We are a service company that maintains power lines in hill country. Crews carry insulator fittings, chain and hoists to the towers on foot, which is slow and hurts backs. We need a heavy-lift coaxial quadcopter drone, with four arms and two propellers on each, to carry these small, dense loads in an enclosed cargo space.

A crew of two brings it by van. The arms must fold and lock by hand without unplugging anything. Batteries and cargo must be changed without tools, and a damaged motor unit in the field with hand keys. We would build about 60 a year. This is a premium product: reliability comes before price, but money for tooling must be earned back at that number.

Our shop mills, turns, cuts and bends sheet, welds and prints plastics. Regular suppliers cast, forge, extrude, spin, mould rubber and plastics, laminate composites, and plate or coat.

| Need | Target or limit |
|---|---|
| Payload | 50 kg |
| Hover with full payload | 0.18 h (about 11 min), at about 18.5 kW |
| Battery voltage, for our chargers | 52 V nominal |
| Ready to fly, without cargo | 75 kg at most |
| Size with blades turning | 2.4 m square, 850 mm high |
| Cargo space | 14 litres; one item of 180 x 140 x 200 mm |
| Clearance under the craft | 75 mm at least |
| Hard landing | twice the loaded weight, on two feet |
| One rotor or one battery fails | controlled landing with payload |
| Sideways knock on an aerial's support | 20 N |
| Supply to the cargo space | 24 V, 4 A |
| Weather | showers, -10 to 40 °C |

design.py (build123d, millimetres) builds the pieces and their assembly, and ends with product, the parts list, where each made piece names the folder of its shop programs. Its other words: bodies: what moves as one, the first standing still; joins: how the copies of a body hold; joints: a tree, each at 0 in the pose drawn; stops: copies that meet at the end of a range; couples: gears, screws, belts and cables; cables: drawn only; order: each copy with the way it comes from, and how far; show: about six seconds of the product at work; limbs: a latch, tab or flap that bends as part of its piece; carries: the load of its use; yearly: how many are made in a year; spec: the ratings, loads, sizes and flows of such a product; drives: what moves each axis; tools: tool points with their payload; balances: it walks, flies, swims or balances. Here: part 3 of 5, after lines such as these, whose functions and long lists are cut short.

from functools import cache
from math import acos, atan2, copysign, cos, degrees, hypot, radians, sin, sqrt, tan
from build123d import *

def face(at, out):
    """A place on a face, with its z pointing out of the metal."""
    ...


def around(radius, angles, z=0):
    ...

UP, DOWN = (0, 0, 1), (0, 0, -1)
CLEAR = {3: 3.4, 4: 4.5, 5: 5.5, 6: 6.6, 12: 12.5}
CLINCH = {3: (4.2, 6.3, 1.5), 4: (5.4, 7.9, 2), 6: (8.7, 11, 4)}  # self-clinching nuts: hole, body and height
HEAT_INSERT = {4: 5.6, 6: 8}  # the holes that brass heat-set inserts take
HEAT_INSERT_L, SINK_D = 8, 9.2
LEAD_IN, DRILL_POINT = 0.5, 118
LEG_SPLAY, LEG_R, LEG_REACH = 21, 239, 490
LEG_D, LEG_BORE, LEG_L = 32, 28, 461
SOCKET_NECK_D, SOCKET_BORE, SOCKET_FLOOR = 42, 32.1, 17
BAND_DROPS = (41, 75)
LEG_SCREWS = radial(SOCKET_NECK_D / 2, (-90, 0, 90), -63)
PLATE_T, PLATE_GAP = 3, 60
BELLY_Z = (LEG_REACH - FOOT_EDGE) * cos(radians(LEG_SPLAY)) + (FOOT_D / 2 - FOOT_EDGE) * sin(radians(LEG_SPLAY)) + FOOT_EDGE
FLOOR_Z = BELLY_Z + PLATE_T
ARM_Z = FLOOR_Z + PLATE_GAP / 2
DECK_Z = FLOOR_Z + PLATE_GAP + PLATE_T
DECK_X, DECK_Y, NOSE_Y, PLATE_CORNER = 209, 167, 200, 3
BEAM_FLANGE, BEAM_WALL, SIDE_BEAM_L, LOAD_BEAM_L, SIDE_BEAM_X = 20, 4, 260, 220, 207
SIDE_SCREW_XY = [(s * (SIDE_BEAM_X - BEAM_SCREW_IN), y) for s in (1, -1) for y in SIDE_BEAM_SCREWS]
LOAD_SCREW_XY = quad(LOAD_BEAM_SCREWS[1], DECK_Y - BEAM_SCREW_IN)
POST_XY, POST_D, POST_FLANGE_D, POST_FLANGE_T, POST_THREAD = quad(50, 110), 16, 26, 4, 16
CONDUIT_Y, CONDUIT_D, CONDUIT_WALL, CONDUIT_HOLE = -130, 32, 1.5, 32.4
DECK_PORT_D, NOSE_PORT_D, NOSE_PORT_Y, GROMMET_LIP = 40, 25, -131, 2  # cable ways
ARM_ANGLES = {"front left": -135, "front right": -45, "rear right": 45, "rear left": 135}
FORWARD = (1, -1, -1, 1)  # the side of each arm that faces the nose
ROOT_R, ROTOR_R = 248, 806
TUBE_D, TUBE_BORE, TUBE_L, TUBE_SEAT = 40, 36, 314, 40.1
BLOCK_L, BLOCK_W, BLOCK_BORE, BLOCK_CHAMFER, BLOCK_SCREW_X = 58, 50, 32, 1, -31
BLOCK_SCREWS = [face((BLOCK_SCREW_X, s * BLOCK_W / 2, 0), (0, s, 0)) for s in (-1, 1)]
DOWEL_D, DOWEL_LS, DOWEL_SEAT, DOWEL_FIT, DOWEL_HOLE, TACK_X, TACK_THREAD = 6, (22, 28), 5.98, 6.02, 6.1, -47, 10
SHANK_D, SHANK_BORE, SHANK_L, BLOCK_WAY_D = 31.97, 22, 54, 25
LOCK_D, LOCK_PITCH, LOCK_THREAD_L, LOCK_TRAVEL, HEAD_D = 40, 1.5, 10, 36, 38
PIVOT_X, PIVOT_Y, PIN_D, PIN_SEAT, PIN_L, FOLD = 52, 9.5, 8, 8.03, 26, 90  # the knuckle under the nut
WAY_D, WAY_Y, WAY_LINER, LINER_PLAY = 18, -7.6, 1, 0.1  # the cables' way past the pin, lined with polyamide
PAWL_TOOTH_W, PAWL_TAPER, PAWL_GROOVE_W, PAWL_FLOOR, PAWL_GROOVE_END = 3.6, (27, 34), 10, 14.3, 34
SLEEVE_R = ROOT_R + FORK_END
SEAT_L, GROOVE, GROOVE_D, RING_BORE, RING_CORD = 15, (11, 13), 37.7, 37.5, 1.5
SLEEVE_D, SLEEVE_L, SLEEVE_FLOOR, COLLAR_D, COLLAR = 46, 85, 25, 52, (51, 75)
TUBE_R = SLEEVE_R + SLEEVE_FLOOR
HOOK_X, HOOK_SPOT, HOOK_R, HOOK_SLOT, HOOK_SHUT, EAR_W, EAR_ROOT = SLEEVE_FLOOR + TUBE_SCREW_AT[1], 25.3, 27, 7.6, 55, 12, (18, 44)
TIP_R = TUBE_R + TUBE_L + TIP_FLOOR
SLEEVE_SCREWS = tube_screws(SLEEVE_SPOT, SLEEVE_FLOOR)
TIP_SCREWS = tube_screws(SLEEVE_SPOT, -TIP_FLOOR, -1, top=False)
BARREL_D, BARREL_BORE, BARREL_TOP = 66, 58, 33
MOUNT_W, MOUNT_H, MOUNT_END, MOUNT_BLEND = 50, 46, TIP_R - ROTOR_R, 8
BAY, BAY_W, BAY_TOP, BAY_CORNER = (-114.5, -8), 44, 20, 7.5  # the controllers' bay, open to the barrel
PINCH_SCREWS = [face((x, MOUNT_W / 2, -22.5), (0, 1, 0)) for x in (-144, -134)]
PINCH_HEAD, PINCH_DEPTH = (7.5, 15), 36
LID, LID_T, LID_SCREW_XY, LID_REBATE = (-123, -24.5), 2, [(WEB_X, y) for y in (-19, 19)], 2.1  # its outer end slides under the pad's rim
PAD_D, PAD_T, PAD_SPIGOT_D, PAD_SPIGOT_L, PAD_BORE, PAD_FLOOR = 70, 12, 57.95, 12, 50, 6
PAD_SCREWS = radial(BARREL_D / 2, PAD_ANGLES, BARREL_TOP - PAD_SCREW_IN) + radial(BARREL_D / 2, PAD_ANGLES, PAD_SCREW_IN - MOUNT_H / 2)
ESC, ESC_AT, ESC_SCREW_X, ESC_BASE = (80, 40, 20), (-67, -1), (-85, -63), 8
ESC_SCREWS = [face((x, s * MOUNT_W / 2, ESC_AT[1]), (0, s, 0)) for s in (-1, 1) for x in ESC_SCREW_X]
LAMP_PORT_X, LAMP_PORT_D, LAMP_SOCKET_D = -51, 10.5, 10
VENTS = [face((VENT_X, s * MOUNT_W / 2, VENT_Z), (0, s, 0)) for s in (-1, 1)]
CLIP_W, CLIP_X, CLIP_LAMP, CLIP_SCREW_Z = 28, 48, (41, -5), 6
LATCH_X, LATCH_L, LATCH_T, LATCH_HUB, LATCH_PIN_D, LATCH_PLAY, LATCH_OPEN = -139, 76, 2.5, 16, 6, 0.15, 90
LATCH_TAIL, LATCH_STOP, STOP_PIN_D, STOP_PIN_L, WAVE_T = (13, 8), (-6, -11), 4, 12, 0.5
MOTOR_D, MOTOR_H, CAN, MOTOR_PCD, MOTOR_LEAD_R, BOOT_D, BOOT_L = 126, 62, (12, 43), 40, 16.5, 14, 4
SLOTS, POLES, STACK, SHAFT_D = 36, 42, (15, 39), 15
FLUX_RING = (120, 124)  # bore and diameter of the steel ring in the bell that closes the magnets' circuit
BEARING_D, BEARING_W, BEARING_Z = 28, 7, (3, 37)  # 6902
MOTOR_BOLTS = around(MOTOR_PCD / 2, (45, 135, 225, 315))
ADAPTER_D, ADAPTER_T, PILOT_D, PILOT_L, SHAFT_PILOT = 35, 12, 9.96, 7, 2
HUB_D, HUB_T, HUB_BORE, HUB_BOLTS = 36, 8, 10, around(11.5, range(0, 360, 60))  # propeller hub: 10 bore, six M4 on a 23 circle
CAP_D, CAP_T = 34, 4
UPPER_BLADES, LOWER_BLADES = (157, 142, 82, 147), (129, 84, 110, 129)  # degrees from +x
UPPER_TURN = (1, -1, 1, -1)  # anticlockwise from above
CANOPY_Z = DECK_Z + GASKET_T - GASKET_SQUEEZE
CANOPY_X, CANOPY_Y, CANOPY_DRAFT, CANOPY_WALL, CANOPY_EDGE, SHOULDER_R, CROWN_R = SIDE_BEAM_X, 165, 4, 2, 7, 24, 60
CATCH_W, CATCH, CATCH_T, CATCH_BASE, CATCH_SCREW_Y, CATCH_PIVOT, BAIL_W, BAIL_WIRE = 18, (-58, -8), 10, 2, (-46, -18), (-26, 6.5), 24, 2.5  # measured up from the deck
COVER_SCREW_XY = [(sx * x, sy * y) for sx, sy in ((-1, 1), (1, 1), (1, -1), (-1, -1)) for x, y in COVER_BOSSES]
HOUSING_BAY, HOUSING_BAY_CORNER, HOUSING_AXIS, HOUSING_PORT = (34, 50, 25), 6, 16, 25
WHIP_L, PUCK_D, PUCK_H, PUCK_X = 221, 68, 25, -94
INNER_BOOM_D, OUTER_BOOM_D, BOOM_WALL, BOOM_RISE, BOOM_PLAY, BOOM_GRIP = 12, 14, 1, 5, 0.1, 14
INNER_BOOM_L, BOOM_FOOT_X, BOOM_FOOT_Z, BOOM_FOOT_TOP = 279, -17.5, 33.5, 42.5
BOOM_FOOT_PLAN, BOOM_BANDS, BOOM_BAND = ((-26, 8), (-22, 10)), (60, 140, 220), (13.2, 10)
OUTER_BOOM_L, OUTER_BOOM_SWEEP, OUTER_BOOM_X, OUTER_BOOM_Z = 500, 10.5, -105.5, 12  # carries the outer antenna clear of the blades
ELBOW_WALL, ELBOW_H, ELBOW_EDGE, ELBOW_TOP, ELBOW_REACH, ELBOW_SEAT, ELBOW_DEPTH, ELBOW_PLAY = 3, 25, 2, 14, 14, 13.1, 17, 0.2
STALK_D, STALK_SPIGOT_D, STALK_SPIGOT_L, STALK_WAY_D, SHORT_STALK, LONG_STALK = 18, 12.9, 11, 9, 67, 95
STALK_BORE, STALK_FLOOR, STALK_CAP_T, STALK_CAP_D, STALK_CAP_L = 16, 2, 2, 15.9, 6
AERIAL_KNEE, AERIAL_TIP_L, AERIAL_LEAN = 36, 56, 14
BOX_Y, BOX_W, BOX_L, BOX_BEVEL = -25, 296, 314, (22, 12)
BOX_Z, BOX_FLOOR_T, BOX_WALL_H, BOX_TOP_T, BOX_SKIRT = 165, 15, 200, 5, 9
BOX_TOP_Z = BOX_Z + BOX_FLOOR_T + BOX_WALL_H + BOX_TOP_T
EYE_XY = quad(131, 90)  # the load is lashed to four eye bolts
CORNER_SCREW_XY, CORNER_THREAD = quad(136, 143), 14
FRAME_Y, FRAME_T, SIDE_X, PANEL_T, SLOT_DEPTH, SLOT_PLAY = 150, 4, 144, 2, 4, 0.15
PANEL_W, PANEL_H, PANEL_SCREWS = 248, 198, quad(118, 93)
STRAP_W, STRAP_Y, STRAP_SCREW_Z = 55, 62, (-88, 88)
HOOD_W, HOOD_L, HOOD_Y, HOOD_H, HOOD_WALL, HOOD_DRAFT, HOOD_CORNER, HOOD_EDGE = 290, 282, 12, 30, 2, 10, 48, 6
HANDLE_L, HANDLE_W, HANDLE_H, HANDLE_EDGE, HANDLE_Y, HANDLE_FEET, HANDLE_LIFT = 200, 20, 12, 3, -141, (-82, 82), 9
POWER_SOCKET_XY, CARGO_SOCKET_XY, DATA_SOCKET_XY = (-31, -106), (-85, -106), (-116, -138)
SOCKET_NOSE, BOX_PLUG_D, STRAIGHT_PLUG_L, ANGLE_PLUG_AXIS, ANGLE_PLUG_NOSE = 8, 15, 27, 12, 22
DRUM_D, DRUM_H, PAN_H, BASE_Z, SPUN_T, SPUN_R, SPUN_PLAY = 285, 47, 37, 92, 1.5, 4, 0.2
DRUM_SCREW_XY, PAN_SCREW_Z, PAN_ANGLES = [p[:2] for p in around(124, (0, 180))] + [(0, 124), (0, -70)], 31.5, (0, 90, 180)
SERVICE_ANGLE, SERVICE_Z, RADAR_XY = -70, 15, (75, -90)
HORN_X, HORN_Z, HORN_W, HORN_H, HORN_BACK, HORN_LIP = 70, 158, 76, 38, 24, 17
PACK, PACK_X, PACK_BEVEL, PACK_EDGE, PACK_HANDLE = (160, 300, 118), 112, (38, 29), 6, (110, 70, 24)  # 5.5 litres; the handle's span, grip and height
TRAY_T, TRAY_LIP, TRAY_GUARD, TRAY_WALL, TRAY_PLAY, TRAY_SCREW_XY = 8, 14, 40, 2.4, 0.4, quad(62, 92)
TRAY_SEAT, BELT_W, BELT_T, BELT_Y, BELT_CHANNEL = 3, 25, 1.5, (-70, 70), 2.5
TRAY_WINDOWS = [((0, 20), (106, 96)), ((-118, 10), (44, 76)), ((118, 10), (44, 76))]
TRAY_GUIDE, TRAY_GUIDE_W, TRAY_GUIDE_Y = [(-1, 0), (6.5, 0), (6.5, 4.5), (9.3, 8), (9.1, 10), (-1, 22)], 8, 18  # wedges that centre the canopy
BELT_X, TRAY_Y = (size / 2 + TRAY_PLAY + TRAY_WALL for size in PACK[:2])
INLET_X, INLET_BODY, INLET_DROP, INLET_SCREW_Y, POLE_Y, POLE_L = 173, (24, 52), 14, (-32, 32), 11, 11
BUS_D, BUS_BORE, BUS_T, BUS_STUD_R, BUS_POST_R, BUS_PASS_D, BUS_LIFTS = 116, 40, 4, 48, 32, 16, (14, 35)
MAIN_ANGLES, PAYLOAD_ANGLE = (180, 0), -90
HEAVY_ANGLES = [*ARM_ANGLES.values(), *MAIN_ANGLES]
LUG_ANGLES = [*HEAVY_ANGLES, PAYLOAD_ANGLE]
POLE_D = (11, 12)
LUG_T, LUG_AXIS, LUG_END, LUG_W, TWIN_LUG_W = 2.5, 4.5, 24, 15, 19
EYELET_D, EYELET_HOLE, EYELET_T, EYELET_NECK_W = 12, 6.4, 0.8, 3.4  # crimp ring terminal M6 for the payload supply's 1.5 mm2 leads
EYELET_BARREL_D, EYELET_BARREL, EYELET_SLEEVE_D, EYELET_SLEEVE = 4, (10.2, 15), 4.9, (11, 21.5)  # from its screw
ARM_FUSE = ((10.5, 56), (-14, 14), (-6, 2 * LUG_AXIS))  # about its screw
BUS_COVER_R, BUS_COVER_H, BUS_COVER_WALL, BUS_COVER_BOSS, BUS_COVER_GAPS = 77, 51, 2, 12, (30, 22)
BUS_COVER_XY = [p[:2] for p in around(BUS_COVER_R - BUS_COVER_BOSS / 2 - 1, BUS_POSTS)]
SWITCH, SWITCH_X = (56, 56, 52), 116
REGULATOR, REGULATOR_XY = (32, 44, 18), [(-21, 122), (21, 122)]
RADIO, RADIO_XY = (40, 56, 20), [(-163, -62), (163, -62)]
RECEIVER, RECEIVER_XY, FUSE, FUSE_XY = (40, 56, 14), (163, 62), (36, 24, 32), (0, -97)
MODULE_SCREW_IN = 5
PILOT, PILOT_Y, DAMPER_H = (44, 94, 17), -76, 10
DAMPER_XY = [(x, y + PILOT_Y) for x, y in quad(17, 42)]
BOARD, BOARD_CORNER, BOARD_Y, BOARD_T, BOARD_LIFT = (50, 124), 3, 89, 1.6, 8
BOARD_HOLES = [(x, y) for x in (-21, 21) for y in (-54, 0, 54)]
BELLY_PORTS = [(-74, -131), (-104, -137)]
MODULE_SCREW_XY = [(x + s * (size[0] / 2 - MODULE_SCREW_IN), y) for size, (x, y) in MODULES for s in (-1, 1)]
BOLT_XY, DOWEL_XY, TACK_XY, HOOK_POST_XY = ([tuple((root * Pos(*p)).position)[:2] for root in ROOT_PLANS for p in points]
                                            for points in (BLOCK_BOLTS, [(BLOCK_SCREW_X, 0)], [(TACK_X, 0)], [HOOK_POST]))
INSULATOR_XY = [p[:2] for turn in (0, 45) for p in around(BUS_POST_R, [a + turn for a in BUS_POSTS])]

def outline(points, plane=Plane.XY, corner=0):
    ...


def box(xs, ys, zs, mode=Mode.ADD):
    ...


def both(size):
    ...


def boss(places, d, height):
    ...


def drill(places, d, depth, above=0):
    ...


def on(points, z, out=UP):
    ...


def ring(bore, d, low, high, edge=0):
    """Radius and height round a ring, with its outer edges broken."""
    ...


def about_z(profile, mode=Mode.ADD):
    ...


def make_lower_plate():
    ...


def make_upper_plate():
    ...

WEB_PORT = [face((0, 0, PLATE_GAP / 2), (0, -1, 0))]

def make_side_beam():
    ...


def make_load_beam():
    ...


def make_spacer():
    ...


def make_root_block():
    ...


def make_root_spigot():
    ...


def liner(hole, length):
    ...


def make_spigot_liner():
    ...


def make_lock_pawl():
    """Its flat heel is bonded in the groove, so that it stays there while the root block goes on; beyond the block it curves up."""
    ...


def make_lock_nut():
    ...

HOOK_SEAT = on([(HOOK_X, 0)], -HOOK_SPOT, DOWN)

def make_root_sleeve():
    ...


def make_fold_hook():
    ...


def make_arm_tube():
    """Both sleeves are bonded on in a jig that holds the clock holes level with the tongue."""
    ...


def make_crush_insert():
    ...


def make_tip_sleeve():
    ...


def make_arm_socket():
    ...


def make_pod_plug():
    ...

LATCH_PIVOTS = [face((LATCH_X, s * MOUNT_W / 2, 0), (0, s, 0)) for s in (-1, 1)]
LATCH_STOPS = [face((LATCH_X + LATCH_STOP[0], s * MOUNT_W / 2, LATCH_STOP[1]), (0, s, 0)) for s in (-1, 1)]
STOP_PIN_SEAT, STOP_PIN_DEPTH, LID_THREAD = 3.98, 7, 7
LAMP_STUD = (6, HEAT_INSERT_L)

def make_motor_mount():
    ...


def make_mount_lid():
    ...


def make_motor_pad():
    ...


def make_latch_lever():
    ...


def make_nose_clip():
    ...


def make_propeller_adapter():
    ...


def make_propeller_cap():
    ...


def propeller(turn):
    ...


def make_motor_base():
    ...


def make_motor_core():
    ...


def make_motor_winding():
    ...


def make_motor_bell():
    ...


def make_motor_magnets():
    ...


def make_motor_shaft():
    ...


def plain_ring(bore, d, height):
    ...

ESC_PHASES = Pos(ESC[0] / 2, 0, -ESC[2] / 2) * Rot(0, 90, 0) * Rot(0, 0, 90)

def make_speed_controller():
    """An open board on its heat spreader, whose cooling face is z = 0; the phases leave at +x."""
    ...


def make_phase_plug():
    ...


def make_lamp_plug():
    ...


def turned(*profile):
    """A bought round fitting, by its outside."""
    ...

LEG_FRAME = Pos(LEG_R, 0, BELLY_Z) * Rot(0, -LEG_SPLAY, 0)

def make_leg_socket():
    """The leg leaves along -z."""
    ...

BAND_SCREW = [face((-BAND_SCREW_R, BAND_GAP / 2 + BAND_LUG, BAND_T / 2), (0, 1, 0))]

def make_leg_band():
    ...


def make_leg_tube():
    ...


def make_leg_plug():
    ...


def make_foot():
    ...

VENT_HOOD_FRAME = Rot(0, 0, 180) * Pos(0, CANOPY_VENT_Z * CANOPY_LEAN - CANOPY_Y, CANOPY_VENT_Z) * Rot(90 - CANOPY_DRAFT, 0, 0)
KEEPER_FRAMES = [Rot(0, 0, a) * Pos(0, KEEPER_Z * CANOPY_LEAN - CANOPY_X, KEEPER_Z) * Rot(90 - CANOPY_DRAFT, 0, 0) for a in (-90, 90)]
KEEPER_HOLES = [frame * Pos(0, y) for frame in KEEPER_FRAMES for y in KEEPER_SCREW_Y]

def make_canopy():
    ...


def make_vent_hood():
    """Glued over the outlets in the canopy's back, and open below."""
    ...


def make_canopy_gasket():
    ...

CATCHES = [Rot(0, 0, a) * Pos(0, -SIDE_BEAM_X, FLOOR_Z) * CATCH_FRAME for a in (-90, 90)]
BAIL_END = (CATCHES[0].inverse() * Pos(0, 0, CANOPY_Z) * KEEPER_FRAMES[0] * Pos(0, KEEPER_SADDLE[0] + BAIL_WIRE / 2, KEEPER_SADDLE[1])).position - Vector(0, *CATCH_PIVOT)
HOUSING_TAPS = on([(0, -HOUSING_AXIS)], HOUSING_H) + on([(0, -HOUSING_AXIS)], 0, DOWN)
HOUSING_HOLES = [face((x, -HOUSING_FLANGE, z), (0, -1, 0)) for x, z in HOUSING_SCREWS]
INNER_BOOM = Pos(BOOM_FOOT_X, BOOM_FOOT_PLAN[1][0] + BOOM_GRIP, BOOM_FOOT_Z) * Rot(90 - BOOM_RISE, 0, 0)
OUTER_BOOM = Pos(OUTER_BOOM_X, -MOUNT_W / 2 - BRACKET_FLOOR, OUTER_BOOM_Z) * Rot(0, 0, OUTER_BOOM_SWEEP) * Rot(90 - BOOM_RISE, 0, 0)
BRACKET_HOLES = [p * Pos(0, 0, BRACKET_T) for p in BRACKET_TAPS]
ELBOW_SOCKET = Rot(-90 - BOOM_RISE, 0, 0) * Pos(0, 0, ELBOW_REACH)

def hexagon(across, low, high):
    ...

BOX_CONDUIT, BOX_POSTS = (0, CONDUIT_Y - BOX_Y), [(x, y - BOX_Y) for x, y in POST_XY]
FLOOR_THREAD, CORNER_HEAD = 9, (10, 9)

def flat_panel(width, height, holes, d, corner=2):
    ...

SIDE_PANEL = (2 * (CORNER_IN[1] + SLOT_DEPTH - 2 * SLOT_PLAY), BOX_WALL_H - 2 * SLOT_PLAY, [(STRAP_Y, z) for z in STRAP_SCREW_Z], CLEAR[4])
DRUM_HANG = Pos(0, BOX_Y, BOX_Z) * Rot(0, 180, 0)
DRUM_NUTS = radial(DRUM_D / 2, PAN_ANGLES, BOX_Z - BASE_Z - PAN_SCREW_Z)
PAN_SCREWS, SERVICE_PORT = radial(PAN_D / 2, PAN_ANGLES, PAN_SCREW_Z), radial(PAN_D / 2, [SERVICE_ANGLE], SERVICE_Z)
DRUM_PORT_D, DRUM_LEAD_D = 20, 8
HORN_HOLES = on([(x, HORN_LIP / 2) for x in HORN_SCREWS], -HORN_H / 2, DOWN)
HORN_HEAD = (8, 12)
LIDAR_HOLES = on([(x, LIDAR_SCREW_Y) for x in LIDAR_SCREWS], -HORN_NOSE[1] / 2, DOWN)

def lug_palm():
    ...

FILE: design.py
def make_ring_terminal():
    with BuildPart() as part:
        with BuildSketch():
            Circle(EYELET_D / 2)
            Rectangle(EYELET_SLEEVE[0] - 0.2, EYELET_NECK_W, align=(Align.MIN, Align.CENTER))
            Circle(EYELET_HOLE / 2, mode=Mode.SUBTRACT)
        extrude(amount=EYELET_T)
        with BuildSketch(Plane.YZ.offset(EYELET_BARREL[0])):
            with Locations((0, EYELET_BARREL_D / 2)):
                Circle(EYELET_BARREL_D / 2)
                Circle(EYELET_BARREL_D / 2 - EYELET_T, mode=Mode.SUBTRACT)
        extrude(amount=EYELET_BARREL[1] - EYELET_BARREL[0])
    return part.part


def make_terminal_sleeve():
    with BuildPart() as part:
        with BuildSketch(Plane.YZ.offset(EYELET_SLEEVE[0])):
            with Locations((0, EYELET_BARREL_D / 2)):
                Circle(EYELET_SLEEVE_D / 2)
                Circle(EYELET_BARREL_D / 2, mode=Mode.SUBTRACT)
        extrude(amount=EYELET_SLEEVE[1] - EYELET_SLEEVE[0])
    return part.part


def make_arm_fuse():
    """Bolts to the plus plate like a lug, and holds a fuse for each of an arm's controllers."""
    with BuildPart() as part:
        box(*ARM_FUSE)
        fillet(part.edges().filter_by(Axis.X), 2)
        extrude(lug_palm(), LUG_T)
    return part.part


def make_bus_cover():
    """Keeps the signal leads, and tools, off the live plates."""
    under = BUS_COVER_H - BUS_COVER_WALL
    with BuildPart() as part:
        boss([Pos(0, 0, 0)], 2 * BUS_COVER_R, BUS_COVER_H)
        drill([Pos(0, 0, under)], 2 * (BUS_COVER_R - BUS_COVER_WALL), under)
        boss(on(BUS_COVER_XY, 0), BUS_COVER_BOSS, under)
        for angle in LUG_ANGLES:
            with Locations(Rot(0, 0, angle)):
                box((BUS_D / 2, BUS_COVER_R + 1), both(BUS_COVER_GAPS[angle % 90 == 0]), (0, under), Mode.SUBTRACT)
        drill(on(BUS_COVER_XY, 0, DOWN), HEAT_INSERT[4], HEAT_INSERT_L + 2)
    return part.part


def module_holes(size):
    return [(s * (size[0] / 2 - MODULE_SCREW_IN), 0) for s in (-1, 1)]


def module(size, fins=0):
    """A cased unit that is screwed on from below."""
    with BuildPart() as part:
        with BuildSketch():
            RectangleRounded(*size[:2], 3)
        extrude(amount=size[2])
        if fins:
            with Locations((0, 0, size[2])), GridLocations(size[0] / (fins + 1), 0, fins, 1):
                Box(2, size[1], 6, mode=Mode.SUBTRACT)
        drill(on(module_holes(size), 0, DOWN), 3, 7)
    return part.part


def make_flight_controller():
    with BuildPart() as part:
        with BuildSketch():
            RectangleRounded(*PILOT[:2], 4)
        extrude(amount=3)
        box(both(PILOT[0]), both(PILOT[1] - 20), (3, PILOT[2]))
        with BuildSketch(Plane.XY.offset(PILOT[2])):
            RectangleRounded(38, 38, 3)
        extrude(amount=22)
        drill(on([(x, y - PILOT_Y) for x, y in DAMPER_XY], 3), CLEAR[3], 3)
    return part.part


def make_damper():
    """A waisted gel mount with an M3 stud below and an M3 hole above; four carry the controller at 23 Hz, under the rotors' slowest hover."""
    r = DAMPER_H / 2
    with BuildPart() as part:
        about_z([(0, 0), (r, 0), (r, 1), (3, 3), (3, 5), (r, 7), (r, DAMPER_H), (0, DAMPER_H)])
        boss([face((0, 0, 0), DOWN)], 3, 5)
        drill([Pos(0, 0, DAMPER_H)], 3, 6)
    return part.part


def make_signal_board():
    with BuildPart() as part:
        extrude(flat_panel(*BOARD, BOARD_HOLES, 3.2, corner=BOARD_CORNER), BOARD_T)
    return part.part


PACK_TOP = [(PACK[0] / 2, PACK[2] - PACK_BEVEL[1]), (PACK[0] / 2 - PACK_BEVEL[0], PACK[2]), (PACK_EDGE - PACK[0] / 2, PACK[2]), (-PACK[0] / 2, PACK[2] - PACK_EDGE)]
POLES_XY = [(0, -POLE_Y), (0, POLE_Y)]  # minus, plus


def band(points, thickness, plane):
    """A strip that lies round this outline."""
    with BuildSketch(plane) as sketch:
        add(offset(outline(points), thickness, kind=Kind.INTERSECTION, mode=Mode.PRIVATE))
        add(outline(points), mode=Mode.SUBTRACT)
    return sketch.sketch


def make_battery_pack():
    """+x is outboard; its sunk contacts meet the deck's socket as it is lowered by the webbing handle."""
    (span, grip, height), top = PACK_HANDLE, PACK[2]
    with BuildPart() as part:
        extrude(outline([(-PACK[0] / 2, 0), (PACK[0] / 2, 0), *PACK_TOP], Plane.XZ), PACK[1] / 2, both=True)
        extrude(band([(-span / 2, top - 3), (span / 2, top - 3), (grip / 2, top + height), (-grip / 2, top + height)], 2, Plane.YZ), BELT_W / 2, both=True)
        for (_, y), d in zip(POLES_XY, POLE_D):
            drill(on([(INLET_X - PACK_X, y)], 0, DOWN), d, POLE_L + 1)
    return part.part


def under_tray(points):
    return sorted({(round(y, 2), round(PACK_X - x, 2)) for x, y in points if abs(x - PACK_X) < BELT_X + 5 and abs(y) < TRAY_Y + 5})


def make_battery_tray():
    """Its length lies along x, and -y is the outboard side; the taller wall guards the avionics."""
    screws = [(y, x) for x, y in TRAY_SCREW_XY]
    with BuildPart() as part:
        with BuildSketch():
            RectangleRounded(2 * TRAY_Y, 2 * BELT_X, 3)
        extrude(amount=TRAY_T + TRAY_LIP)
        box(both(PACK[1] - 10), (BELT_X - TRAY_WALL, BELT_X), (0, TRAY_T + TRAY_GUARD))
        for frame in (Pos(TRAY_Y, 0), Rot(0, 0, 180) * Pos(TRAY_Y, 0), *(Pos(s * TRAY_GUIDE_Y, -BELT_X) * Rot(0, 0, -90) for s in (-1, 1))):
            extrude(outline(TRAY_GUIDE, Plane(frame * Location(Plane.XZ))), TRAY_GUIDE_W / 2, both=True)
        box(both(PACK[1] + 2 * TRAY_PLAY), both(PACK[0] + 2 * TRAY_PLAY), (TRAY_T, TRAY_T + TRAY_LIP), Mode.SUBTRACT)
        with BuildSketch():
            for middle, size in TRAY_WINDOWS:
                with Locations(middle):
                    RectangleRounded(*size, 10)
            with Locations((0, PACK_X - INLET_X)):
                RectangleRounded(2 * INLET_SCREW_Y[1] + 12, INLET_BODY[0] + 2, 3)
        extrude(amount=TRAY_T, mode=Mode.SUBTRACT)
        for x in BELT_Y:
            box([x + edge for edge in both(BELT_W + 2)], both(2 * BELT_X), (0, BELT_CHANNEL), Mode.SUBTRACT)
        drill(on(under_tray(BOLT_XY + POST_XY), 0, DOWN), 13, TRAY_T - 1.4)  # room for the frame's bolt heads
        drill(on(under_tray(SIDE_SCREW_XY + LOAD_SCREW_XY), 0, DOWN), 9, 3)
        drill(on(screws, TRAY_T), CLEAR[3], TRAY_T)
        drill(on(screws, TRAY_T), 7, TRAY_T - TRAY_SEAT)
    return part.part


def make_battery_strap():
    """Runs round the pack and its tray."""
    low, x = BELT_CHANNEL - TRAY_T, BELT_X + 0.1
    with BuildPart() as part:
        extrude(band([(-x, low), (x, low), (x, TRAY_LIP), *PACK_TOP, (-x, TRAY_GUARD)], BELT_T, Plane.XZ), BELT_W / 2, both=True)
    return part.part


def make_battery_socket():
    with BuildPart() as part:
        with BuildSketch(Plane.XY.offset(-INLET_DROP)):
            RectangleRounded(*INLET_BODY, 2)
        extrude(amount=INLET_DROP + TRAY_T - 0.5)
        with BuildSketch():
            RectangleRounded(INLET_BODY[0], 2 * INLET_SCREW_Y[1] + 10, 3)
        extrude(amount=3)
        drill(on([(0, y) for y in INLET_SCREW_Y], 3), CLEAR[3], 3)
        for pole, d in zip(POLES_XY, POLE_D):
            boss(on([pole], 0), d, TRAY_T + POLE_L)
        chamfer(part.edges().group_by(Axis.Z)[-1], 1)
    return part.part


def make_cable_gland():
    with BuildPart() as part:
        about_z([(3.25, -8), (6, -8), (6, 5.5), (8.4, 5.5), (8.4, 16), (7.6, 19), (6, 22), (3.25, 22)])
        with BuildSketch():
            RegularPolygon(7.5, 6, major_radius=False)
            Circle(3.25, mode=Mode.SUBTRACT)
        extrude(amount=3.5)
    return part.part


STANDOFF_M = 3  # both threads, major diameter
STANDOFF_PITCH = 0.5  # thread pitch
STANDOFF_L = 8  # length of the hexagon, the height that it gives
STANDOFF_STUD = 6  # stud length
STANDOFF_AF = 5.5  # width across flats
STANDOFF_DEPTH = 6  # female thread depth


def make_standoff_standoff():
    up, down = (Align.CENTER, Align.CENTER, Align.MIN), (Align.CENTER, Align.CENTER, Align.MAX)
    with BuildPart() as standoff:
        Cylinder(0.59 * STANDOFF_AF, STANDOFF_L, align=up)
        chamfer(standoff.edges().filter_by(GeomType.CIRCLE), 0.08 * STANDOFF_AF)  # turned ends, which cut the hexagon's corners
        with BuildSketch():
            RegularPolygon(STANDOFF_AF / 2, 6, major_radius=False, rotation=30)
        extrude(amount=STANDOFF_L, mode=Mode.INTERSECT)
        with Locations((0, 0, STANDOFF_L)):
            Cylinder(STANDOFF_M / 2, STANDOFF_DEPTH, align=down, mode=Mode.SUBTRACT)  # female thread, at its major diameter
        Cylinder(STANDOFF_M / 2 - 0.65 * STANDOFF_PITCH, 1.5 * STANDOFF_PITCH, align=down)  # undercut
        with Locations((0, 0, -1.5 * STANDOFF_PITCH)):
            Cylinder(STANDOFF_M / 2, STANDOFF_STUD - 1.5 * STANDOFF_PITCH, align=down)  # stud
        chamfer(standoff.edges().group_by(Axis.Z)[0], 0.6 * STANDOFF_PITCH)
    return standoff.part


# ---------------------------------------------------------------- standard parts
KEY = {3: 2.5, 4: 3, 5: 4, 6: 5}
CAP_HEAD, BUTTON_HEAD = {3: 5.5, 4: 7, 5: 8.5, 6: 10}, {3: 5.7, 4: 7.6, 5: 9.5, 6: 10.5}


@cache
def screw(standard, d, length):
    r, tip = d / 2, min(0.12 * d, 0.6)
    if standard == "ISO4762":
        top, key, head = d, KEY[d], [(r, 0), (CAP_HEAD[d] / 2, 0), (CAP_HEAD[d] / 2, 0.9 * d), (CAP_HEAD[d] / 2 - 0.1 * d, d)]
    elif standard == "ISO7380":
        rim = BUTTON_HEAD[d] / 2
        top, key, head = 0.55 * d, KEY[d] * 0.8, [(r, 0), (rim, 0), (rim, 0.08 * d), (0.88 * rim, 0.26 * d), (0.5 * rim, 0.55 * d)]
    else:
        top, key, head = 0, KEY[d] * 0.8, [(r, -0.62 * d), (1.12 * d, 0)]
    with BuildPart() as part:
        about_z([(0, -length), (r - tip, -length), (r, tip - length), *head, (0, top)])
        with BuildSketch(Plane.XY.offset(top)):
            RegularPolygon(key / 2, 6, major_radius=False)
        extrude(amount=-0.44 * d, mode=Mode.SUBTRACT)
    return part.part


def shoulder_screw(shoulder, thread):
    with BuildPart() as part:
        r = LATCH_PIN_D / 2
        about_z([(0, -thread), (2, -thread), (2.5, 0.5 - thread), (2.5, 0), (r, 0), (r, shoulder), (6, shoulder), (6, shoulder + 2.4), (5.4, shoulder + 3), (0, shoulder + 3)])
        with BuildSketch(Plane.XY.offset(shoulder + 3)):
            RegularPolygon(1.5, 6, major_radius=False)
        extrude(amount=-2.2, mode=Mode.SUBTRACT)
    return part.part


def dowel(d, length):
    return turned((0.4 * d, 0), (d / 2, 0.1 * d), (d / 2, length - 0.1 * d), (0.4 * d, length))


def make_panel_nut():
    with BuildPart() as part:
        with BuildSketch():
            RegularPolygon(9, 6, major_radius=False)
        extrude(amount=6)
        about_z([(6, 0), (9, 0), (10.5, 1.2), (10.5, 4.8), (9, 6), (6, 6)], Mode.INTERSECT)
    return part.part


def make_o_ring():
    with BuildPart() as part:
        Torus((RING_BORE + RING_CORD) / 2, RING_CORD / 2)
    return part.part


def heat_insert(d):
    """As it sits, with its knurl melted into the hole's wall."""
    with BuildPart() as part:
        about_z(ring(d, HEAT_INSERT[d], -HEAT_INSERT_L, 0))
    return part.part


def make_post_nut():
    with BuildPart() as part:
        extrude(*hexagon(7, 0, 3.2))
        about_z([(0, 3.2), (3.3, 3.2), (3.3, 4.5), (2.8, 5), (0, 5)])
        drill([Pos(0, 0, 5)], 4, 5)
    return part.part


def clinch_nut(d):
    hole, body, height = CLINCH[d]
    with BuildPart() as part:
        about_z([(d / 2, -0.9), (hole / 2, -0.9), (hole / 2, 0), (body / 2, 0), (body / 2, height), (d / 2, height)])
    return part.part


def grommet(hole, bore, flange, panel):
    """The panel's outer face is z = 0."""
    with BuildPart() as part:
        for low in (0, -panel - GROMMET_LIP):
            about_z(ring(bore, flange, low, low + GROMMET_LIP, LEAD_IN))
        about_z(ring(bore, hole, -panel, 0))
    return part.part


def make_whip_antenna():
    return turned((6, -8), (6, 0), (13, 0), (13, 3), (12, 3), (10, 24), (7, 26), (7, 33), (6, 34), (4.5, 52), (3, WHIP_L - 2), (2, WHIP_L))


def make_helix_antenna():
    return turned((6, -8), (6, 0), (13.5, 0), (13.5, 12), (12.5, 54), (9, 58))


def make_strobe():
    return turned((LAMP_STUD[0] / 2, -LAMP_STUD[1]), (LAMP_STUD[0] / 2, 0), (6.5, 0), (6.5, 6), (5.5, 7), (5.5, 9), (7.5, 10), (7.5, 15), (5, 17), (5, 22), (3.5, 24))

def make_landing_light():
    return turned((6, -11), (6, 0), (14, 0), (14, 9), (12, 11))


def make_arming_switch():
    return turned((6, -11), (6, 0), (11, 0), (11, 6), (7, 7), (7, 11))


def make_panel_socket():
    with BuildPart() as part:
        add(turned((6, -11), (6, 0), (11, 0), (11, 2), (8, 2), (8, SOCKET_NOSE - 0.5), (7.5, SOCKET_NOSE)))
        drill([Pos(0, 0, SOCKET_NOSE)], 12, 7)
    return part.part


def box_plug(length):
    r = BOX_PLUG_D / 2
    return turned((5.5, -6), (6, -5.5), (6, 0), (r, 0), (r, length - 4), (r - 3, length))


def make_power_plug():
    with BuildPart() as part:
        add(box_plug(ANGLE_PLUG_AXIS + 10))
        boss([face((0, 0, ANGLE_PLUG_AXIS), (-1, 0, 0))], 11, ANGLE_PLUG_NOSE)
    return part.part


def make_radar_altimeter():
    return turned((6, -10), (6, 0), (21, 0), (21, 5), (18, 7))


# ---------------------------------------------------------------- where everything sits
FLIP = Rot(180, 0, 0)
ARMS = [Pos(0, 0, ARM_Z) * Rot(0, 0, a) for a in ARM_ANGLES.values()]
ROOTS, SLEEVES, TIPS, PODS = ([arm * Pos(r, 0, 0) for arm in ARMS] for r in (ROOT_R, SLEEVE_R, TIP_R, ROTOR_R))
LEGS = [Rot(0, 0, a) * LEG_FRAME for a in ARM_ANGLES.values()]
PADS = [pod * seat for pod in PODS for seat in (Pos(0, 0, BARREL_TOP + PAD_T), FLIP * Pos(0, 0, MOUNT_H / 2 + PAD_T))]
BLADE_ANGLES = [a for pair in zip(UPPER_BLADES, LOWER_BLADES) for a in pair]
ROTOR_TURNS = [way * turn for turn in UPPER_TURN for way in (1, -1)]
ROTORS = [Pos(pad.position) * Rot(0, 0, a) * (FLIP if k % 2 else Pos()) for k, (pad, a) in enumerate(zip(PADS, BLADE_ANGLES))]
HUB_Z = MOTOR_H + ADAPTER_T
CAP_TOP = HUB_Z + HUB_T + CAP_T
PROPS = [Pos((rotor * Pos(0, 0, HUB_Z + HUB_T / 2)).position) * Rot(0, 0, a) for rotor, a in zip(ROTORS, BLADE_ANGLES)]
STUD_SHOULDER, STUD_THREAD, STUD_WASHER, PIVOT_SHOULDER, HOOK_SHOULDER, PIVOT_THREAD = 6, 10, (5.3, 10, 1), 4, 3.2, 6
LEVER_Y = MOUNT_W / 2 + PIVOT_SHOULDER / 2
DISC_SPRING = (6.2, 12.5, (PIVOT_SHOULDER - LATCH_T) / 2)  # as squeezed, from a free height of 1
BOX = Pos(0, BOX_Y, BOX_Z)
BOX_MIDDLE = BOX * Pos(0, 0, BOX_FLOOR_T + BOX_WALL_H / 2)
BOX_ENDS = [BOX_MIDDLE * Rot(0, 0, a) * Location(Plane.XZ.offset(FRAME_Y)) for a in (0, 180)]
BOX_SIDES = [BOX_MIDDLE * Rot(0, a, 0) * Location(Plane.YZ.offset(SIDE_X)) for a in (0, 180)]
BOX_TOP, PAN = Pos(0, BOX_Y, BOX_TOP_Z), Pos(0, BOX_Y, BASE_Z)
HORNS = [Pos(s * HORN_X, BOX_Y - BOX_L / 2, HORN_Z) for s in (-1, 1)]
ENDS = [Rot(0, 0, a) * Pos(0, -DECK_Y, FLOOR_Z) for a in (0, 180)]
TRAYS = [Pos(-PACK_X, 0, DECK_Z) * Rot(0, 0, 180), Pos(PACK_X, 0, DECK_Z)]
BUS = [Pos(0, 0, FLOOR_Z + lift) * Rot(0, 0, turn) for lift, turn in zip(BUS_LIFTS, (0, 45))]
BUS_TOPS = [FLOOR_Z + lift + BUS_T for lift in BUS_LIFTS]
BOOM_FOOT = SLEEVES[0] * Pos(SLEEVE_SCREWS[-1].position.X, 0, 0)
BOOMS = [BOOM_FOOT * INNER_BOOM, PODS[0] * OUTER_BOOM]
ELBOWS = [start * Pos(0, 0, length) * Rot(0, 180, 180) * ELBOW_SOCKET.inverse() for start, length in zip(BOOMS, (INNER_BOOM_L, OUTER_BOOM_L))]
AERIALS = [elbow * Pos(0, 0, ELBOW_TOP + length) for elbow, length in zip(ELBOWS, (SHORT_STALK, LONG_STALK))]
LAMPS = [pod * face((CLIP_LAMP[0], -side * CLIP_W / 2, CLIP_LAMP[1]), (0, -side, 0)) for pod, side in zip(PODS, FORWARD)]
STUDS = [tip * TIP_SCREWS[side > 0] for tip, side in zip(TIPS, FORWARD)]
HOOK_SEATS = [sleeve * HOOK_SEAT[0] for sleeve in SLEEVES]


def each(frames, places):
    return [frame * place for frame in frames for place in places]


def lifted(places, by):
    return [place * Pos(0, 0, by) for place in places]


def at(points, z):
    return [Pos(p[0], p[1], z) for p in points]


def forward(pair, side):
    """Of two places on a mount's flanks, the one on that side."""
    return pair[side > 0]


def flank(x, side):
    """On a mount's flank, with x along the arm."""
    return Location(Plane((x, side * MOUNT_W / 2, ESC_AT[1]), (1, 0, 0), (0, side, 0)))


def at_bus(angles, level):
    return [Rot(0, 0, a) * Pos(BUS_STUD_R, 0, BUS_TOPS[level]) for a in angles]


CONTROLLERS = each(PODS, [flank(ESC_AT[0], s) * Pos(0, 0, (BAY_W - MOUNT_W) / 2) for s in (-1, 1)])
EYELETS = at_bus([PAYLOAD_ANGLE], 0) + at_bus([PAYLOAD_ANGLE], 1)
INLETS = each(TRAYS, [Pos(INLET_X - PACK_X, 0, 0)])
POWER_SOCKET, DATA_SOCKET = BOX_TOP * Pos(*POWER_SOCKET_XY, HOOD_H), BOX_TOP * Pos(*DATA_SOCKET_XY, 0)
CARGO_SOCKET = BOX_TOP * face((*CARGO_SOCKET_XY, -BOX_TOP_T), DOWN)
HATCH_SCREWS, SINK_DROP = each(BOX_ENDS[1:], on(PANEL_SCREWS, FRAME_T + PANEL_T)), (SINK_D - 2.24 * 4) / 2


PLACES = {
    "Lower plate": [Pos(0, 0, BELLY_Z)],
    "Upper plate": [Pos(0, 0, DECK_Z - PLATE_T)],
    "Side beam": [Rot(0, 0, a) * Pos(0, -SIDE_BEAM_X, FLOOR_Z) for a in (-90, 90)],
    "Load beam": ENDS,
    "Spacer": at(POST_XY, FLOOR_Z),
    "Beam screw": on(SIDE_SCREW_XY + LOAD_SCREW_XY, BELLY_Z, DOWN) + on(SIDE_SCREW_XY + LOAD_SCREW_XY, DECK_Z),
    "Root block": ROOTS,
    "Root bolt": on(BOLT_XY, DECK_Z),
    "Upper dowel": each(ROOTS, on([(BLOCK_SCREW_X, 0)], SHANK_BORE / 2)),
    "Lower dowel": each(ROOTS, on([(BLOCK_SCREW_X, 0)], -SHANK_BORE / 2, DOWN)),
    "Tack screw": on(TACK_XY, BELLY_Z + SINK_DROP, DOWN),
    "Root spigot": ROOTS,
    "Spigot liner": ROOTS,
    "Spigot screw": each(ROOTS, BLOCK_SCREWS),
    "Lock nut": each(ROOTS, [Pos(LOCK_TRAVEL, 0, 0)]),
    "Lock pawl": each(ROOTS, [Pos(0, 0, -PAWL_FLOOR) * FLIP]),
    "Hinge pin": each(ROOTS, [Pos(PIVOT_X, PIVOT_Y, -PIN_L / 2)]),
    "Root sleeve": SLEEVES,
    "Way liner": each(SLEEVES, [Pos(0, WAY_Y, 0)]),
    "Hook seat": HOOK_SEATS,
    "Hook washer": lifted(HOOK_SEATS, STUD_WASHER[2] + HOOK_SHOULDER - WAVE_T),
    "Fold hook": each(SLEEVES, [Pos(HOOK_X, 0, -HOOK_SPOT - STUD_WASHER[2] - LATCH_T / 2)]),
    "Hook pivot": lifted(HOOK_SEATS, STUD_WASHER[2]),
    "Hook post": on(HOOK_POST_XY, FLOOR_Z),
    "Post nut": on(HOOK_POST_XY, BELLY_Z, DOWN),
    "Lock seal": each(SLEEVES, [face((sum(GROOVE) / 2, 0, 0), (1, 0, 0))]),
    "Arm tube": each(ARMS, [Pos(TUBE_R, 0, 0)]),
    "Crush insert": each(ARMS, [Pos(TUBE_R, 0, 0), Pos(TUBE_R + TUBE_L, 0, 0) * Rot(0, 0, 180)]),
    "Tip sleeve": TIPS,
    "Arm socket": TIPS,
    "Pod plug": TIPS,
    "Sleeve screw": [p for k, side in enumerate(FORWARD) for p in each([SLEEVES[k]], SLEEVE_SCREWS[:4]) + each([TIPS[k]], [forward(TIP_SCREWS[:2], -side), *TIP_SCREWS[2:]])],
    "Collar screw": each(SLEEVES[1:], SLEEVE_SCREWS[4:]),
    "Motor mount": PODS,
    "Pinch screw": each(PODS, lifted(PINCH_SCREWS, -PINCH_HEAD[1])),
    "Clock screw": [pod * forward(LATCH_PIVOTS, -side) for pod, side in zip(PODS, FORWARD)],
    "Mount lid": each(PODS, [Pos(0, 0, -MOUNT_H / 2 - LID_T)]),
    "Lid screw": each(PODS, on(LID_SCREW_XY, -MOUNT_H / 2 - LID_T, DOWN)),
    "Speed controller": CONTROLLERS,
    "Bracket screw": each(PODS[:1], BRACKET_HOLES),
    "Controller screw": each(PODS, ESC_SCREWS),
    "Phase plug": each(CONTROLLERS, [ESC_PHASES]),
    "Lamp plug": [pod * flank(LAMP_PORT_X, side) for pod, side in zip(PODS, FORWARD)],
    "Nose clip": PODS,
    "Clip screw": each(PODS, [face((CLIP_X, 0, CLIP_SCREW_Z), (1, 0, 0))]),
    "Strobe insert": LAMPS,
    "Strobe": LAMPS,
    "Latch lever": [pod * Pos(LATCH_X, side * LEVER_Y, 0) * Rot(90, 0, 0) for pod, side in zip(PODS, FORWARD)],
    "Latch pivot": [pod * forward(LATCH_PIVOTS, side) for pod, side in zip(PODS, FORWARD)],
    "Latch washer": [pod * forward(LATCH_PIVOTS, side) * Pos(0, 0, z) for pod, side in zip(PODS, FORWARD) for z in (0, PIVOT_SHOULDER - DISC_SPRING[2])],
    "Latch stop": [pod * forward(LATCH_STOPS, side) * Pos(0, 0, -STOP_PIN_DEPTH) for pod, side in zip(PODS, FORWARD)],
    "Stud washer": STUDS,
    "Latch stud": lifted(STUDS, STUD_WASHER[2]),
    "Motor pad": PADS,
    "Pad screw": each(PODS, PAD_SCREWS),
    "Motor screw": each(PADS, on(MOTOR_BOLTS, -PAD_FLOOR, DOWN)),
    "Motor base": PADS,
    "Motor core": PADS,
    "Motor winding": PADS,
    "Bearing outer ring": each(PADS, [Pos(0, 0, z) for z in BEARING_Z]),
    "Bearing inner ring": each(ROTORS, [Pos(0, 0, z) for z in BEARING_Z]),
    "Motor shaft": ROTORS,
    "Motor circlip": lifted(ROTORS, BEARING_Z[0] - 1),
    "Motor magnets": ROTORS,
    "Motor flux ring": lifted(ROTORS, STACK[0]),
    "Motor bell": ROTORS,
    "Propeller adapter": lifted(ROTORS, MOTOR_H),
    "Anticlockwise propeller": [p for p, turn in zip(PROPS, ROTOR_TURNS) if turn > 0],
    "Clockwise propeller": [p for p, turn in zip(PROPS, ROTOR_TURNS) if turn < 0],
    "Propeller cap": lifted(ROTORS, HUB_Z + HUB_T),
    "Propeller screw": each(ROTORS, on(HUB_BOLTS, CAP_TOP - SINK_DROP)),
    "Cap screw": lifted(ROTORS, CAP_TOP),
    "Leg socket": LEGS,
    "Leg band": each(LEGS, [Pos(0, 0, -drop) for drop in BAND_DROPS]),
    "Band screw": each(LEGS, [Pos(0, 0, -drop) * BAND_SCREW[0] for drop in BAND_DROPS]),
    "Leg screw": each(LEGS, LEG_SCREWS),
    "Leg tube": LEGS,
    "Leg plug": lifted(LEGS, -SOCKET_FLOOR - LEG_L),
    "Foot": lifted(LEGS, -LEG_REACH),
    "Canopy": [Pos(0, 0, CANOPY_Z)],
    "Vent hood": [Pos(0, 0, CANOPY_Z) * VENT_HOOD_FRAME],
    "Canopy gasket": [Pos(0, 0, DECK_Z)],
    "Canopy catch": CATCHES,
    "Catch bail": each(CATCHES, [Pos(0, *CATCH_PIVOT) * Rot(degrees(atan2(BAIL_END.Z, BAIL_END.Y)), 0, 0)]),
    "Catch screw": each(CATCHES, on([(0, y) for y in CATCH_SCREW_Y], CATCH_BASE)),
    "Catch keeper": each([Pos(0, 0, CANOPY_Z)], KEEPER_FRAMES),
    "Keeper screw": each([Pos(0, 0, CANOPY_Z)], [place * FLIP for place in lifted(KEEPER_HOLES, -CANOPY_WALL)]),
    "Right cover": [Rot(0, 0, a) * Pos(0, 0, FLOOR_Z) for a in (0, 180)],
    "Left cover": [Rot(0, 0, a) * Pos(0, 0, FLOOR_Z) for a in (0, 180)],
    "Cover insert": on(COVER_SCREW_XY, FLOOR_Z, DOWN),
    "Cover screw": on(COVER_SCREW_XY, BELLY_Z, DOWN),
    "Antenna housing": ENDS,
    "Housing screw": each(ENDS, HOUSING_HOLES),
    "Whip antenna": [ENDS[0] * HOUSING_TAPS[0]],
    "Helix antenna": [ENDS[1] * HOUSING_TAPS[0]],
    "Landing light": [ENDS[0] * HOUSING_TAPS[1]],
    "Arming switch": [ENDS[1] * HOUSING_TAPS[1]],
    "Boom foot": [BOOM_FOOT],
    "Boom foot screw": lifted([BOOM_FOOT], BOOM_FOOT_TOP),
    "Boom bracket": PODS[:1],
    "Lead liner": lifted(each(PODS[:1], VENTS[:1]), (BAY_W - MOUNT_W) / 2) + lifted([BOOMS[0] * FLIP], BOOM_GRIP),
    "Inner boom": BOOMS[:1],
    "Boom band": each(BOOMS[:1], [Pos(0, 0, z) for z in BOOM_BANDS]),
    "Outer boom": BOOMS[1:],
    "Boom elbow": ELBOWS[:1],
    "Outer elbow": ELBOWS[1:],
    "Short stalk": lifted(ELBOWS[:1], ELBOW_TOP),
    "Long stalk": lifted(ELBOWS[1:], ELBOW_TOP),
    "Stalk cap": AERIALS,
    "Aerial jack": lifted(AERIALS, -STALK_CAP_L),
    "Jack nut": AERIALS,
    "Aerial base": AERIALS,
    "Aerial tip": each(AERIALS, [Pos(0, 0, AERIAL_KNEE) * Rot(0, -AERIAL_LEAN, 0)]),
    "Satellite puck": [PODS[0] * Pos(PUCK_X, 0, MOUNT_H / 2)],
    "Box floor": [BOX],
    "Eye bolt": each([BOX], [place * Rot(0, 0, 90) for place in at(EYE_XY, BOX_FLOOR_T)]),
    "Box top": lifted([BOX_TOP], -BOX_TOP_T),
    "Corner post": [BOX_MIDDLE * turn * Pos(*CORNER_SCREW_XY[1]) for turn in (Pos(), FLIP, Rot(0, 0, 180), Rot(0, 180, 0))],
    "Corner screw": each([BOX], on(CORNER_SCREW_XY, CORNER_HEAD[1], DOWN)) + each([BOX_TOP], on(CORNER_SCREW_XY, 0)),
    "Box frame": BOX_ENDS[:1],
    "Hatch frame": BOX_ENDS[1:],
    "Hatch nut": each(BOX_ENDS[1:], on(PANEL_SCREWS, 0, DOWN)),
    "End panel": lifted(BOX_ENDS[:1], -PANEL_T),
    "Hatch": lifted(BOX_ENDS[1:], FRAME_T),
    "Panel screw": each(BOX_ENDS[:1], on(PANEL_SCREWS, -PANEL_T, DOWN)),
    "Hatch ferrule": HATCH_SCREWS,
    "Hatch screw": HATCH_SCREWS,
    "Side panel": lifted(BOX_SIDES, -PANEL_T),
    "Box strap": each(BOX_SIDES, [Pos(STRAP_Y, 0, 0)]),
    "Strap screw": each(BOX_SIDES, on(SIDE_PANEL[2], -PANEL_T, DOWN)),
    "Box hood": [BOX_TOP],
    "Hanger post": at(POST_XY, BOX_TOP_Z),
    "Hanger screw": on(POST_XY, BOX_TOP_Z - BOX_TOP_T, DOWN),
    "Hanger bolt": on(POST_XY, DECK_Z),
    "Conduit": [Pos(0, CONDUIT_Y, BOX_Z)],
    "Handle": [BOX_TOP * Pos(0, HANDLE_Y, HANDLE_LIFT)],
    "Handle foot": [BOX_TOP * Pos(x, HANDLE_Y, 0) for x in HANDLE_FEET],
    "Handle screw": each([BOX_TOP], on([(x, HANDLE_Y) for x in HANDLE_FEET], -BOX_TOP_T, DOWN)),
    "Power socket": [POWER_SOCKET, CARGO_SOCKET],
    "Power plug": lifted([POWER_SOCKET], SOCKET_NOSE),
    "Panel socket": [DATA_SOCKET, PAN * SERVICE_PORT[0]],
    "Data plug": lifted([DATA_SOCKET], SOCKET_NOSE),
    "Radar altimeter": [PAN * face((*RADAR_XY, 0), DOWN)],
    "Panel nut": [BOX_TOP * face((*POWER_SOCKET_XY, HOOD_H - HOOD_WALL), DOWN), PAN * SERVICE_PORT[0] * FLIP * Pos(0, 0, SPUN_T + 0.3), PAN * Pos(*RADAR_XY, SPUN_T)],
    "Base drum": [DRUM_HANG],
    "Drum screw": each([DRUM_HANG], on(DRUM_SCREW_XY, SPUN_T)),
    "Drum nut": each([DRUM_HANG], [place * FLIP * Pos(0, 0, SPUN_T + 0.04) for place in DRUM_NUTS]),
    "Drum grommet": each([DRUM_HANG], on([BOX_CONDUIT], SPUN_T)),
    "Base pan": [PAN],
    "Pan screw": each([PAN], PAN_SCREWS),
    "Sensor housing": HORNS,
    "Sensor housing screw": each(HORNS, lifted(HORN_HOLES, -HORN_HEAD[1])),
    "Range finder": HORNS,
    "Range finder screw": each(HORNS, LIDAR_HOLES),
    "Bus plate": BUS,
    "Short insulator": at(INSULATOR_XY[:4], FLOOR_Z),
    "Long insulator": at(INSULATOR_XY[4:], FLOOR_Z),
    "Insulator screw": on(INSULATOR_XY, BELLY_Z, DOWN) + on(INSULATOR_XY[:4], BUS_TOPS[0]) + on(INSULATOR_XY[4:], BUS_TOPS[1]),
    "Cable lug": at_bus(ARM_ANGLES.values(), 0),
    "Ring terminal": EYELETS,
    "Terminal sleeve": EYELETS,
    "Twin lug": at_bus(MAIN_ANGLES, 0) + at_bus(MAIN_ANGLES, 1),
    "Arm fuse": at_bus(ARM_ANGLES.values(), 1),
    "Lug screw": [place for k, eyelet in enumerate(EYELETS) for place in lifted(at_bus(HEAVY_ANGLES, k), LUG_T) + lifted([eyelet], EYELET_T)],
    "Lug nut": [place for z in BUS_TOPS for place in on(around(BUS_STUD_R, LUG_ANGLES), z - BUS_T, DOWN)],
    "Bus cover": [Pos(0, 0, FLOOR_Z)],
    "Bus cover insert": on(BUS_COVER_XY, FLOOR_Z, DOWN),
    "Bus cover screw": on(BUS_COVER_XY, BELLY_Z, DOWN),
    "Main switch": at([(-SWITCH_X, 0), (SWITCH_X, 0)], FLOOR_Z),
    "Regulator": at(REGULATOR_XY, FLOOR_Z),
    "Data radio": at(RADIO_XY[:1], FLOOR_Z),
    "Command radio": at(RADIO_XY[1:], FLOOR_Z),
    "Satellite receiver": at([RECEIVER_XY], FLOOR_Z),
    "Payload supply": at([FUSE_XY], FLOOR_Z),
    "Module screw": on(MODULE_SCREW_XY, BELLY_Z, DOWN),
    "Cable gland": at(BELLY_PORTS, FLOOR_Z),
    "Gland nut": on(BELLY_PORTS, BELLY_Z, DOWN),
    "Deck grommet": [Pos(0, 0, DECK_Z)],
    "Nose grommet": [Pos(0, NOSE_PORT_Y, DECK_Z)],
    "Beam grommet": each(ENDS, WEB_PORT),
    "Damper": at(DAMPER_XY, DECK_Z),
    "Flight controller": [Pos(0, PILOT_Y, DECK_Z + DAMPER_H)],
    "Flight controller screw": on(DAMPER_XY, DECK_Z + DAMPER_H + 3),
    "Board standoff": each([Pos(0, BOARD_Y, 0)], at(BOARD_HOLES, DECK_Z)),
    "Signal board": [Pos(0, BOARD_Y, DECK_Z + BOARD_LIFT)],
    "Board screw": each([Pos(0, BOARD_Y, 0)], on(BOARD_HOLES, DECK_Z + BOARD_LIFT + BOARD_T)),
    "Battery tray": each(TRAYS, [Rot(0, 0, 90)]),
    "Tray screw": each(TRAYS, on(TRAY_SCREW_XY, TRAY_SEAT)),
    "Battery pack": lifted(TRAYS, TRAY_T),
    "Battery strap": each(TRAYS, [Pos(0, y, TRAY_T) for y in BELT_Y]),
    "Battery socket": INLETS,
    "Socket screw": on([(s * INLET_X, y) for s in (-1, 1) for y in INLET_SCREW_Y], DECK_Z + 3),
}
SCREWS = {
    "Beam screw": ("ISO7380", 4, 8), "Root bolt": ("ISO4762", 5, 75), "Spigot screw": ("ISO7380", 5, 14), "Sleeve screw": ("ISO7380", 5, 10), "Collar screw": ("ISO7380", 5, 10),
    "Pinch screw": ("ISO4762", 4, 20), "Lid screw": ("ISO7380", 3, 8), "Bracket screw": ("ISO4762", 4, 35), "Controller screw": ("ISO7380", 3, 8), "Clip screw": ("ISO7380", 4, 20),
    "Pad screw": ("ISO7380", 4, 8), "Motor screw": ("ISO4762", 5, 14), "Propeller screw": ("ISO10642", 4, 35), "Cap screw": ("ISO7380", 6, 16), "Band screw": ("ISO4762", 3, 12),
    "Leg screw": ("ISO7380", 5, 8), "Catch screw": ("ISO7380", 3, 6), "Keeper screw": ("ISO7380", 3, 5), "Cover screw": ("ISO7380", 4, 10), "Housing screw": ("ISO7380", 4, 22),
    "Boom foot screw": ("ISO7380", 5, 30), "Corner screw": ("ISO4762", 5, 16), "Panel screw": ("ISO7380", 4, 6), "Strap screw": ("ISO7380", 4, 6),
    "Hanger screw": ("ISO7380", 6, 16), "Hanger bolt": ("ISO4762", 6, 80), "Handle screw": ("ISO7380", 6, 22), "Drum screw": ("ISO7380", 4, 10), "Pan screw": ("ISO7380", 3, 6),
    "Sensor housing screw": ("ISO4762", 4, 22), "Range finder screw": ("ISO7380", 3, 8), "Insulator screw": ("ISO7380", 4, 8), "Lug screw": ("ISO7380", 6, 10),
    "Clock screw": ("ISO7380", 5, 10), "Tack screw": ("ISO10642", 4, 12), "Hook post": ("ISO4762", 4, 10), "Bus cover screw": ("ISO7380", 4, 10),
    "Module screw": ("ISO7380", 3, 8), "Flight controller screw": ("ISO7380", 3, 8), "Board screw": ("ISO7380", 3, 6), "Tray screw": ("ISO7380", 3, 6), "Socket screw": ("ISO7380", 3, 6),
}
GROMMETS = {"Deck grommet": (DECK_PORT_D, 32, 45, PLATE_T), "Nose grommet": (NOSE_PORT_D, 19, 30, PLATE_T), "Beam grommet": (HOUSING_PORT, 18, 28, BEAM_WALL),
            "Drum grommet": (DRUM_PORT_D, 15, 25, SPUN_T)}  # hole, bore, flange, panel


def copies(name, piece=None):
    piece = screw(*SCREWS[name]) if name in SCREWS else grommet(*GROMMETS[name]) if name in GROMMETS else piece
    return [place * piece for place in PLACES[name]]


if __name__ == "__main__":
    assembly = Compound(children=[
        *copies("Lower plate", make_lower_plate()),  # Lower plate
        *copies("Upper plate", make_upper_plate()),  # Upper plate
        *copies("Side beam", make_side_beam()),  # Side beam
        *copies("Load beam", make_load_beam()),  # Load beam
        *copies("Spacer", make_spacer()),  # Spacer
        *copies("Beam screw"),  # Beam screw
        *copies("Root block", make_root_block()),  # Root block
        *copies("Root bolt"),  # Root bolt
        *copies("Upper dowel", dowel(DOWEL_D, DOWEL_LS[0])),  # Upper dowel
        *copies("Lower dowel", dowel(DOWEL_D, DOWEL_LS[1])),  # Lower dowel
        *copies("Tack screw"),  # Tack screw
        *copies("Root spigot", make_root_spigot()),  # Root spigot
        *copies("Spigot liner", make_spigot_liner()),  # Spigot liner
        *copies("Spigot screw"),  # Spigot screw
        *copies("Lock nut", make_lock_nut()),  # Lock nut
        *copies("Lock pawl", make_lock_pawl()),  # Lock pawl
        *copies("Hinge pin", dowel(PIN_D, PIN_L)),  # Hinge pin
        *copies("Root sleeve", make_root_sleeve()),  # Root sleeve
        *copies("Way liner", liner(WAY_D, SLEEVE_FLOOR)),  # Way liner
        *copies("Hook seat", plain_ring(*STUD_WASHER)),  # Hook seat
        *copies("Hook washer", plain_ring(6.4, 12, WAVE_T)),  # Hook washer
        *copies("Fold hook", make_fold_hook()),  # Fold hook
        *copies("Hook pivot", shoulder_screw(HOOK_SHOULDER, PIVOT_THREAD)),  # Hook pivot
        *copies("Hook post"),  # Hook post
        *copies("Post nut", make_post_nut()),  # Post nut
        *copies("Lock seal", make_o_ring()),  # Lock seal
        *copies("Arm tube", make_arm_tube()),  # Arm tube
        *copies("Crush insert", make_crush_insert()),  # Crush insert
        *copies("Tip sleeve", make_tip_sleeve()),  # Tip sleeve
        *copies("Arm socket", make_arm_socket()),  # Arm socket
        *copies("Pod plug", make_pod_plug()),  # Pod plug
        *copies("Sleeve screw"),  # Sleeve screw
        *copies("Collar screw"),  # Collar screw
        *copies("Motor mount", make_motor_mount()),  # Motor mount
        *copies("Pinch screw"),  # Pinch screw
        *copies("Clock screw"),  # Clock screw
        *copies("Mount lid", make_mount_lid()),  # Mount lid
        *copies("Lid screw"),  # Lid screw
        *copies("Speed controller", make_speed_controller()),  # Speed controller
        *copies("Bracket screw"),  # Bracket screw
        *copies("Controller screw"),  # Controller screw
        *copies("Phase plug", make_phase_plug()),  # Phase plug
        *copies("Lamp plug", make_lamp_plug()),  # Lamp plug
        *copies("Nose clip", make_nose_clip()),  # Nose clip
        *copies("Clip screw"),  # Clip screw
        *copies("Strobe insert", heat_insert(LAMP_STUD[0])),  # Strobe insert
        *copies("Strobe", make_strobe()),  # Strobe
        *copies("Latch lever", make_latch_lever()),  # Latch lever
        *copies("Latch pivot", shoulder_screw(PIVOT_SHOULDER, PIVOT_THREAD)),  # Latch pivot
        *copies("Latch washer", plain_ring(*DISC_SPRING)),  # Latch washer
        *copies("Latch stop", dowel(STOP_PIN_D, STOP_PIN_L)),  # Latch stop
        *copies("Stud washer", plain_ring(*STUD_WASHER)),  # Stud washer
        *copies("Latch stud", shoulder_screw(STUD_SHOULDER, STUD_THREAD)),  # Latch stud
        *copies("Motor pad", make_motor_pad()),  # Motor pad
        *copies("Pad screw"),  # Pad screw
        *copies("Motor screw"),  # Motor screw
        *copies("Motor base", make_motor_base()),  # Motor base
        *copies("Motor core", make_motor_core()),  # Motor core
        *copies("Motor winding", make_motor_winding()),  # Motor winding
        *copies("Bearing outer ring", plain_ring(19.4, BEARING_D, BEARING_W)),  # Bearing outer ring
        *copies("Bearing inner ring", plain_ring(SHAFT_D, 19.2, BEARING_W)),  # Bearing inner ring
        *copies("Motor shaft", make_motor_shaft()),  # Motor shaft
        *copies("Motor circlip", plain_ring(SHAFT_D - 0.8, 19, 1)),  # Motor circlip
        *copies("Motor magnets", make_motor_magnets()),  # Motor magnets

        *copies("Motor flux ring", plain_ring(*FLUX_RING, STACK[1] - STACK[0])),  # Motor flux ring
        *copies("Motor bell", make_motor_bell()),  # Motor bell
        *copies("Propeller adapter", make_propeller_adapter()),  # Propeller adapter
        *copies("Anticlockwise propeller", propeller(1)),  # Anticlockwise propeller
        *copies("Clockwise propeller", propeller(-1)),  # Clockwise propeller
        *copies("Propeller cap", make_propeller_cap()),  # Propeller cap
        *copies("Propeller screw"),  # Propeller screw
        *copies("Cap screw"),  # Cap screw
        *copies("Leg socket", make_leg_socket()),  # Leg socket
        *copies("Leg band", make_leg_band()),  # Leg band
        *copies("Band screw"),  # Band screw
        *copies("Leg screw"),  # Leg screw
        *copies("Leg tube", make_leg_tube()),  # Leg tube
        *copies("Leg plug", make_leg_plug()),  # Leg plug
        *copies("Foot", make_foot()),  # Foot
        *copies("Canopy", make_canopy()),  # Canopy
        *copies("Vent hood", make_vent_hood()),  # Vent hood
        *copies("Canopy gasket", make_canopy_gasket()),  # Canopy gasket
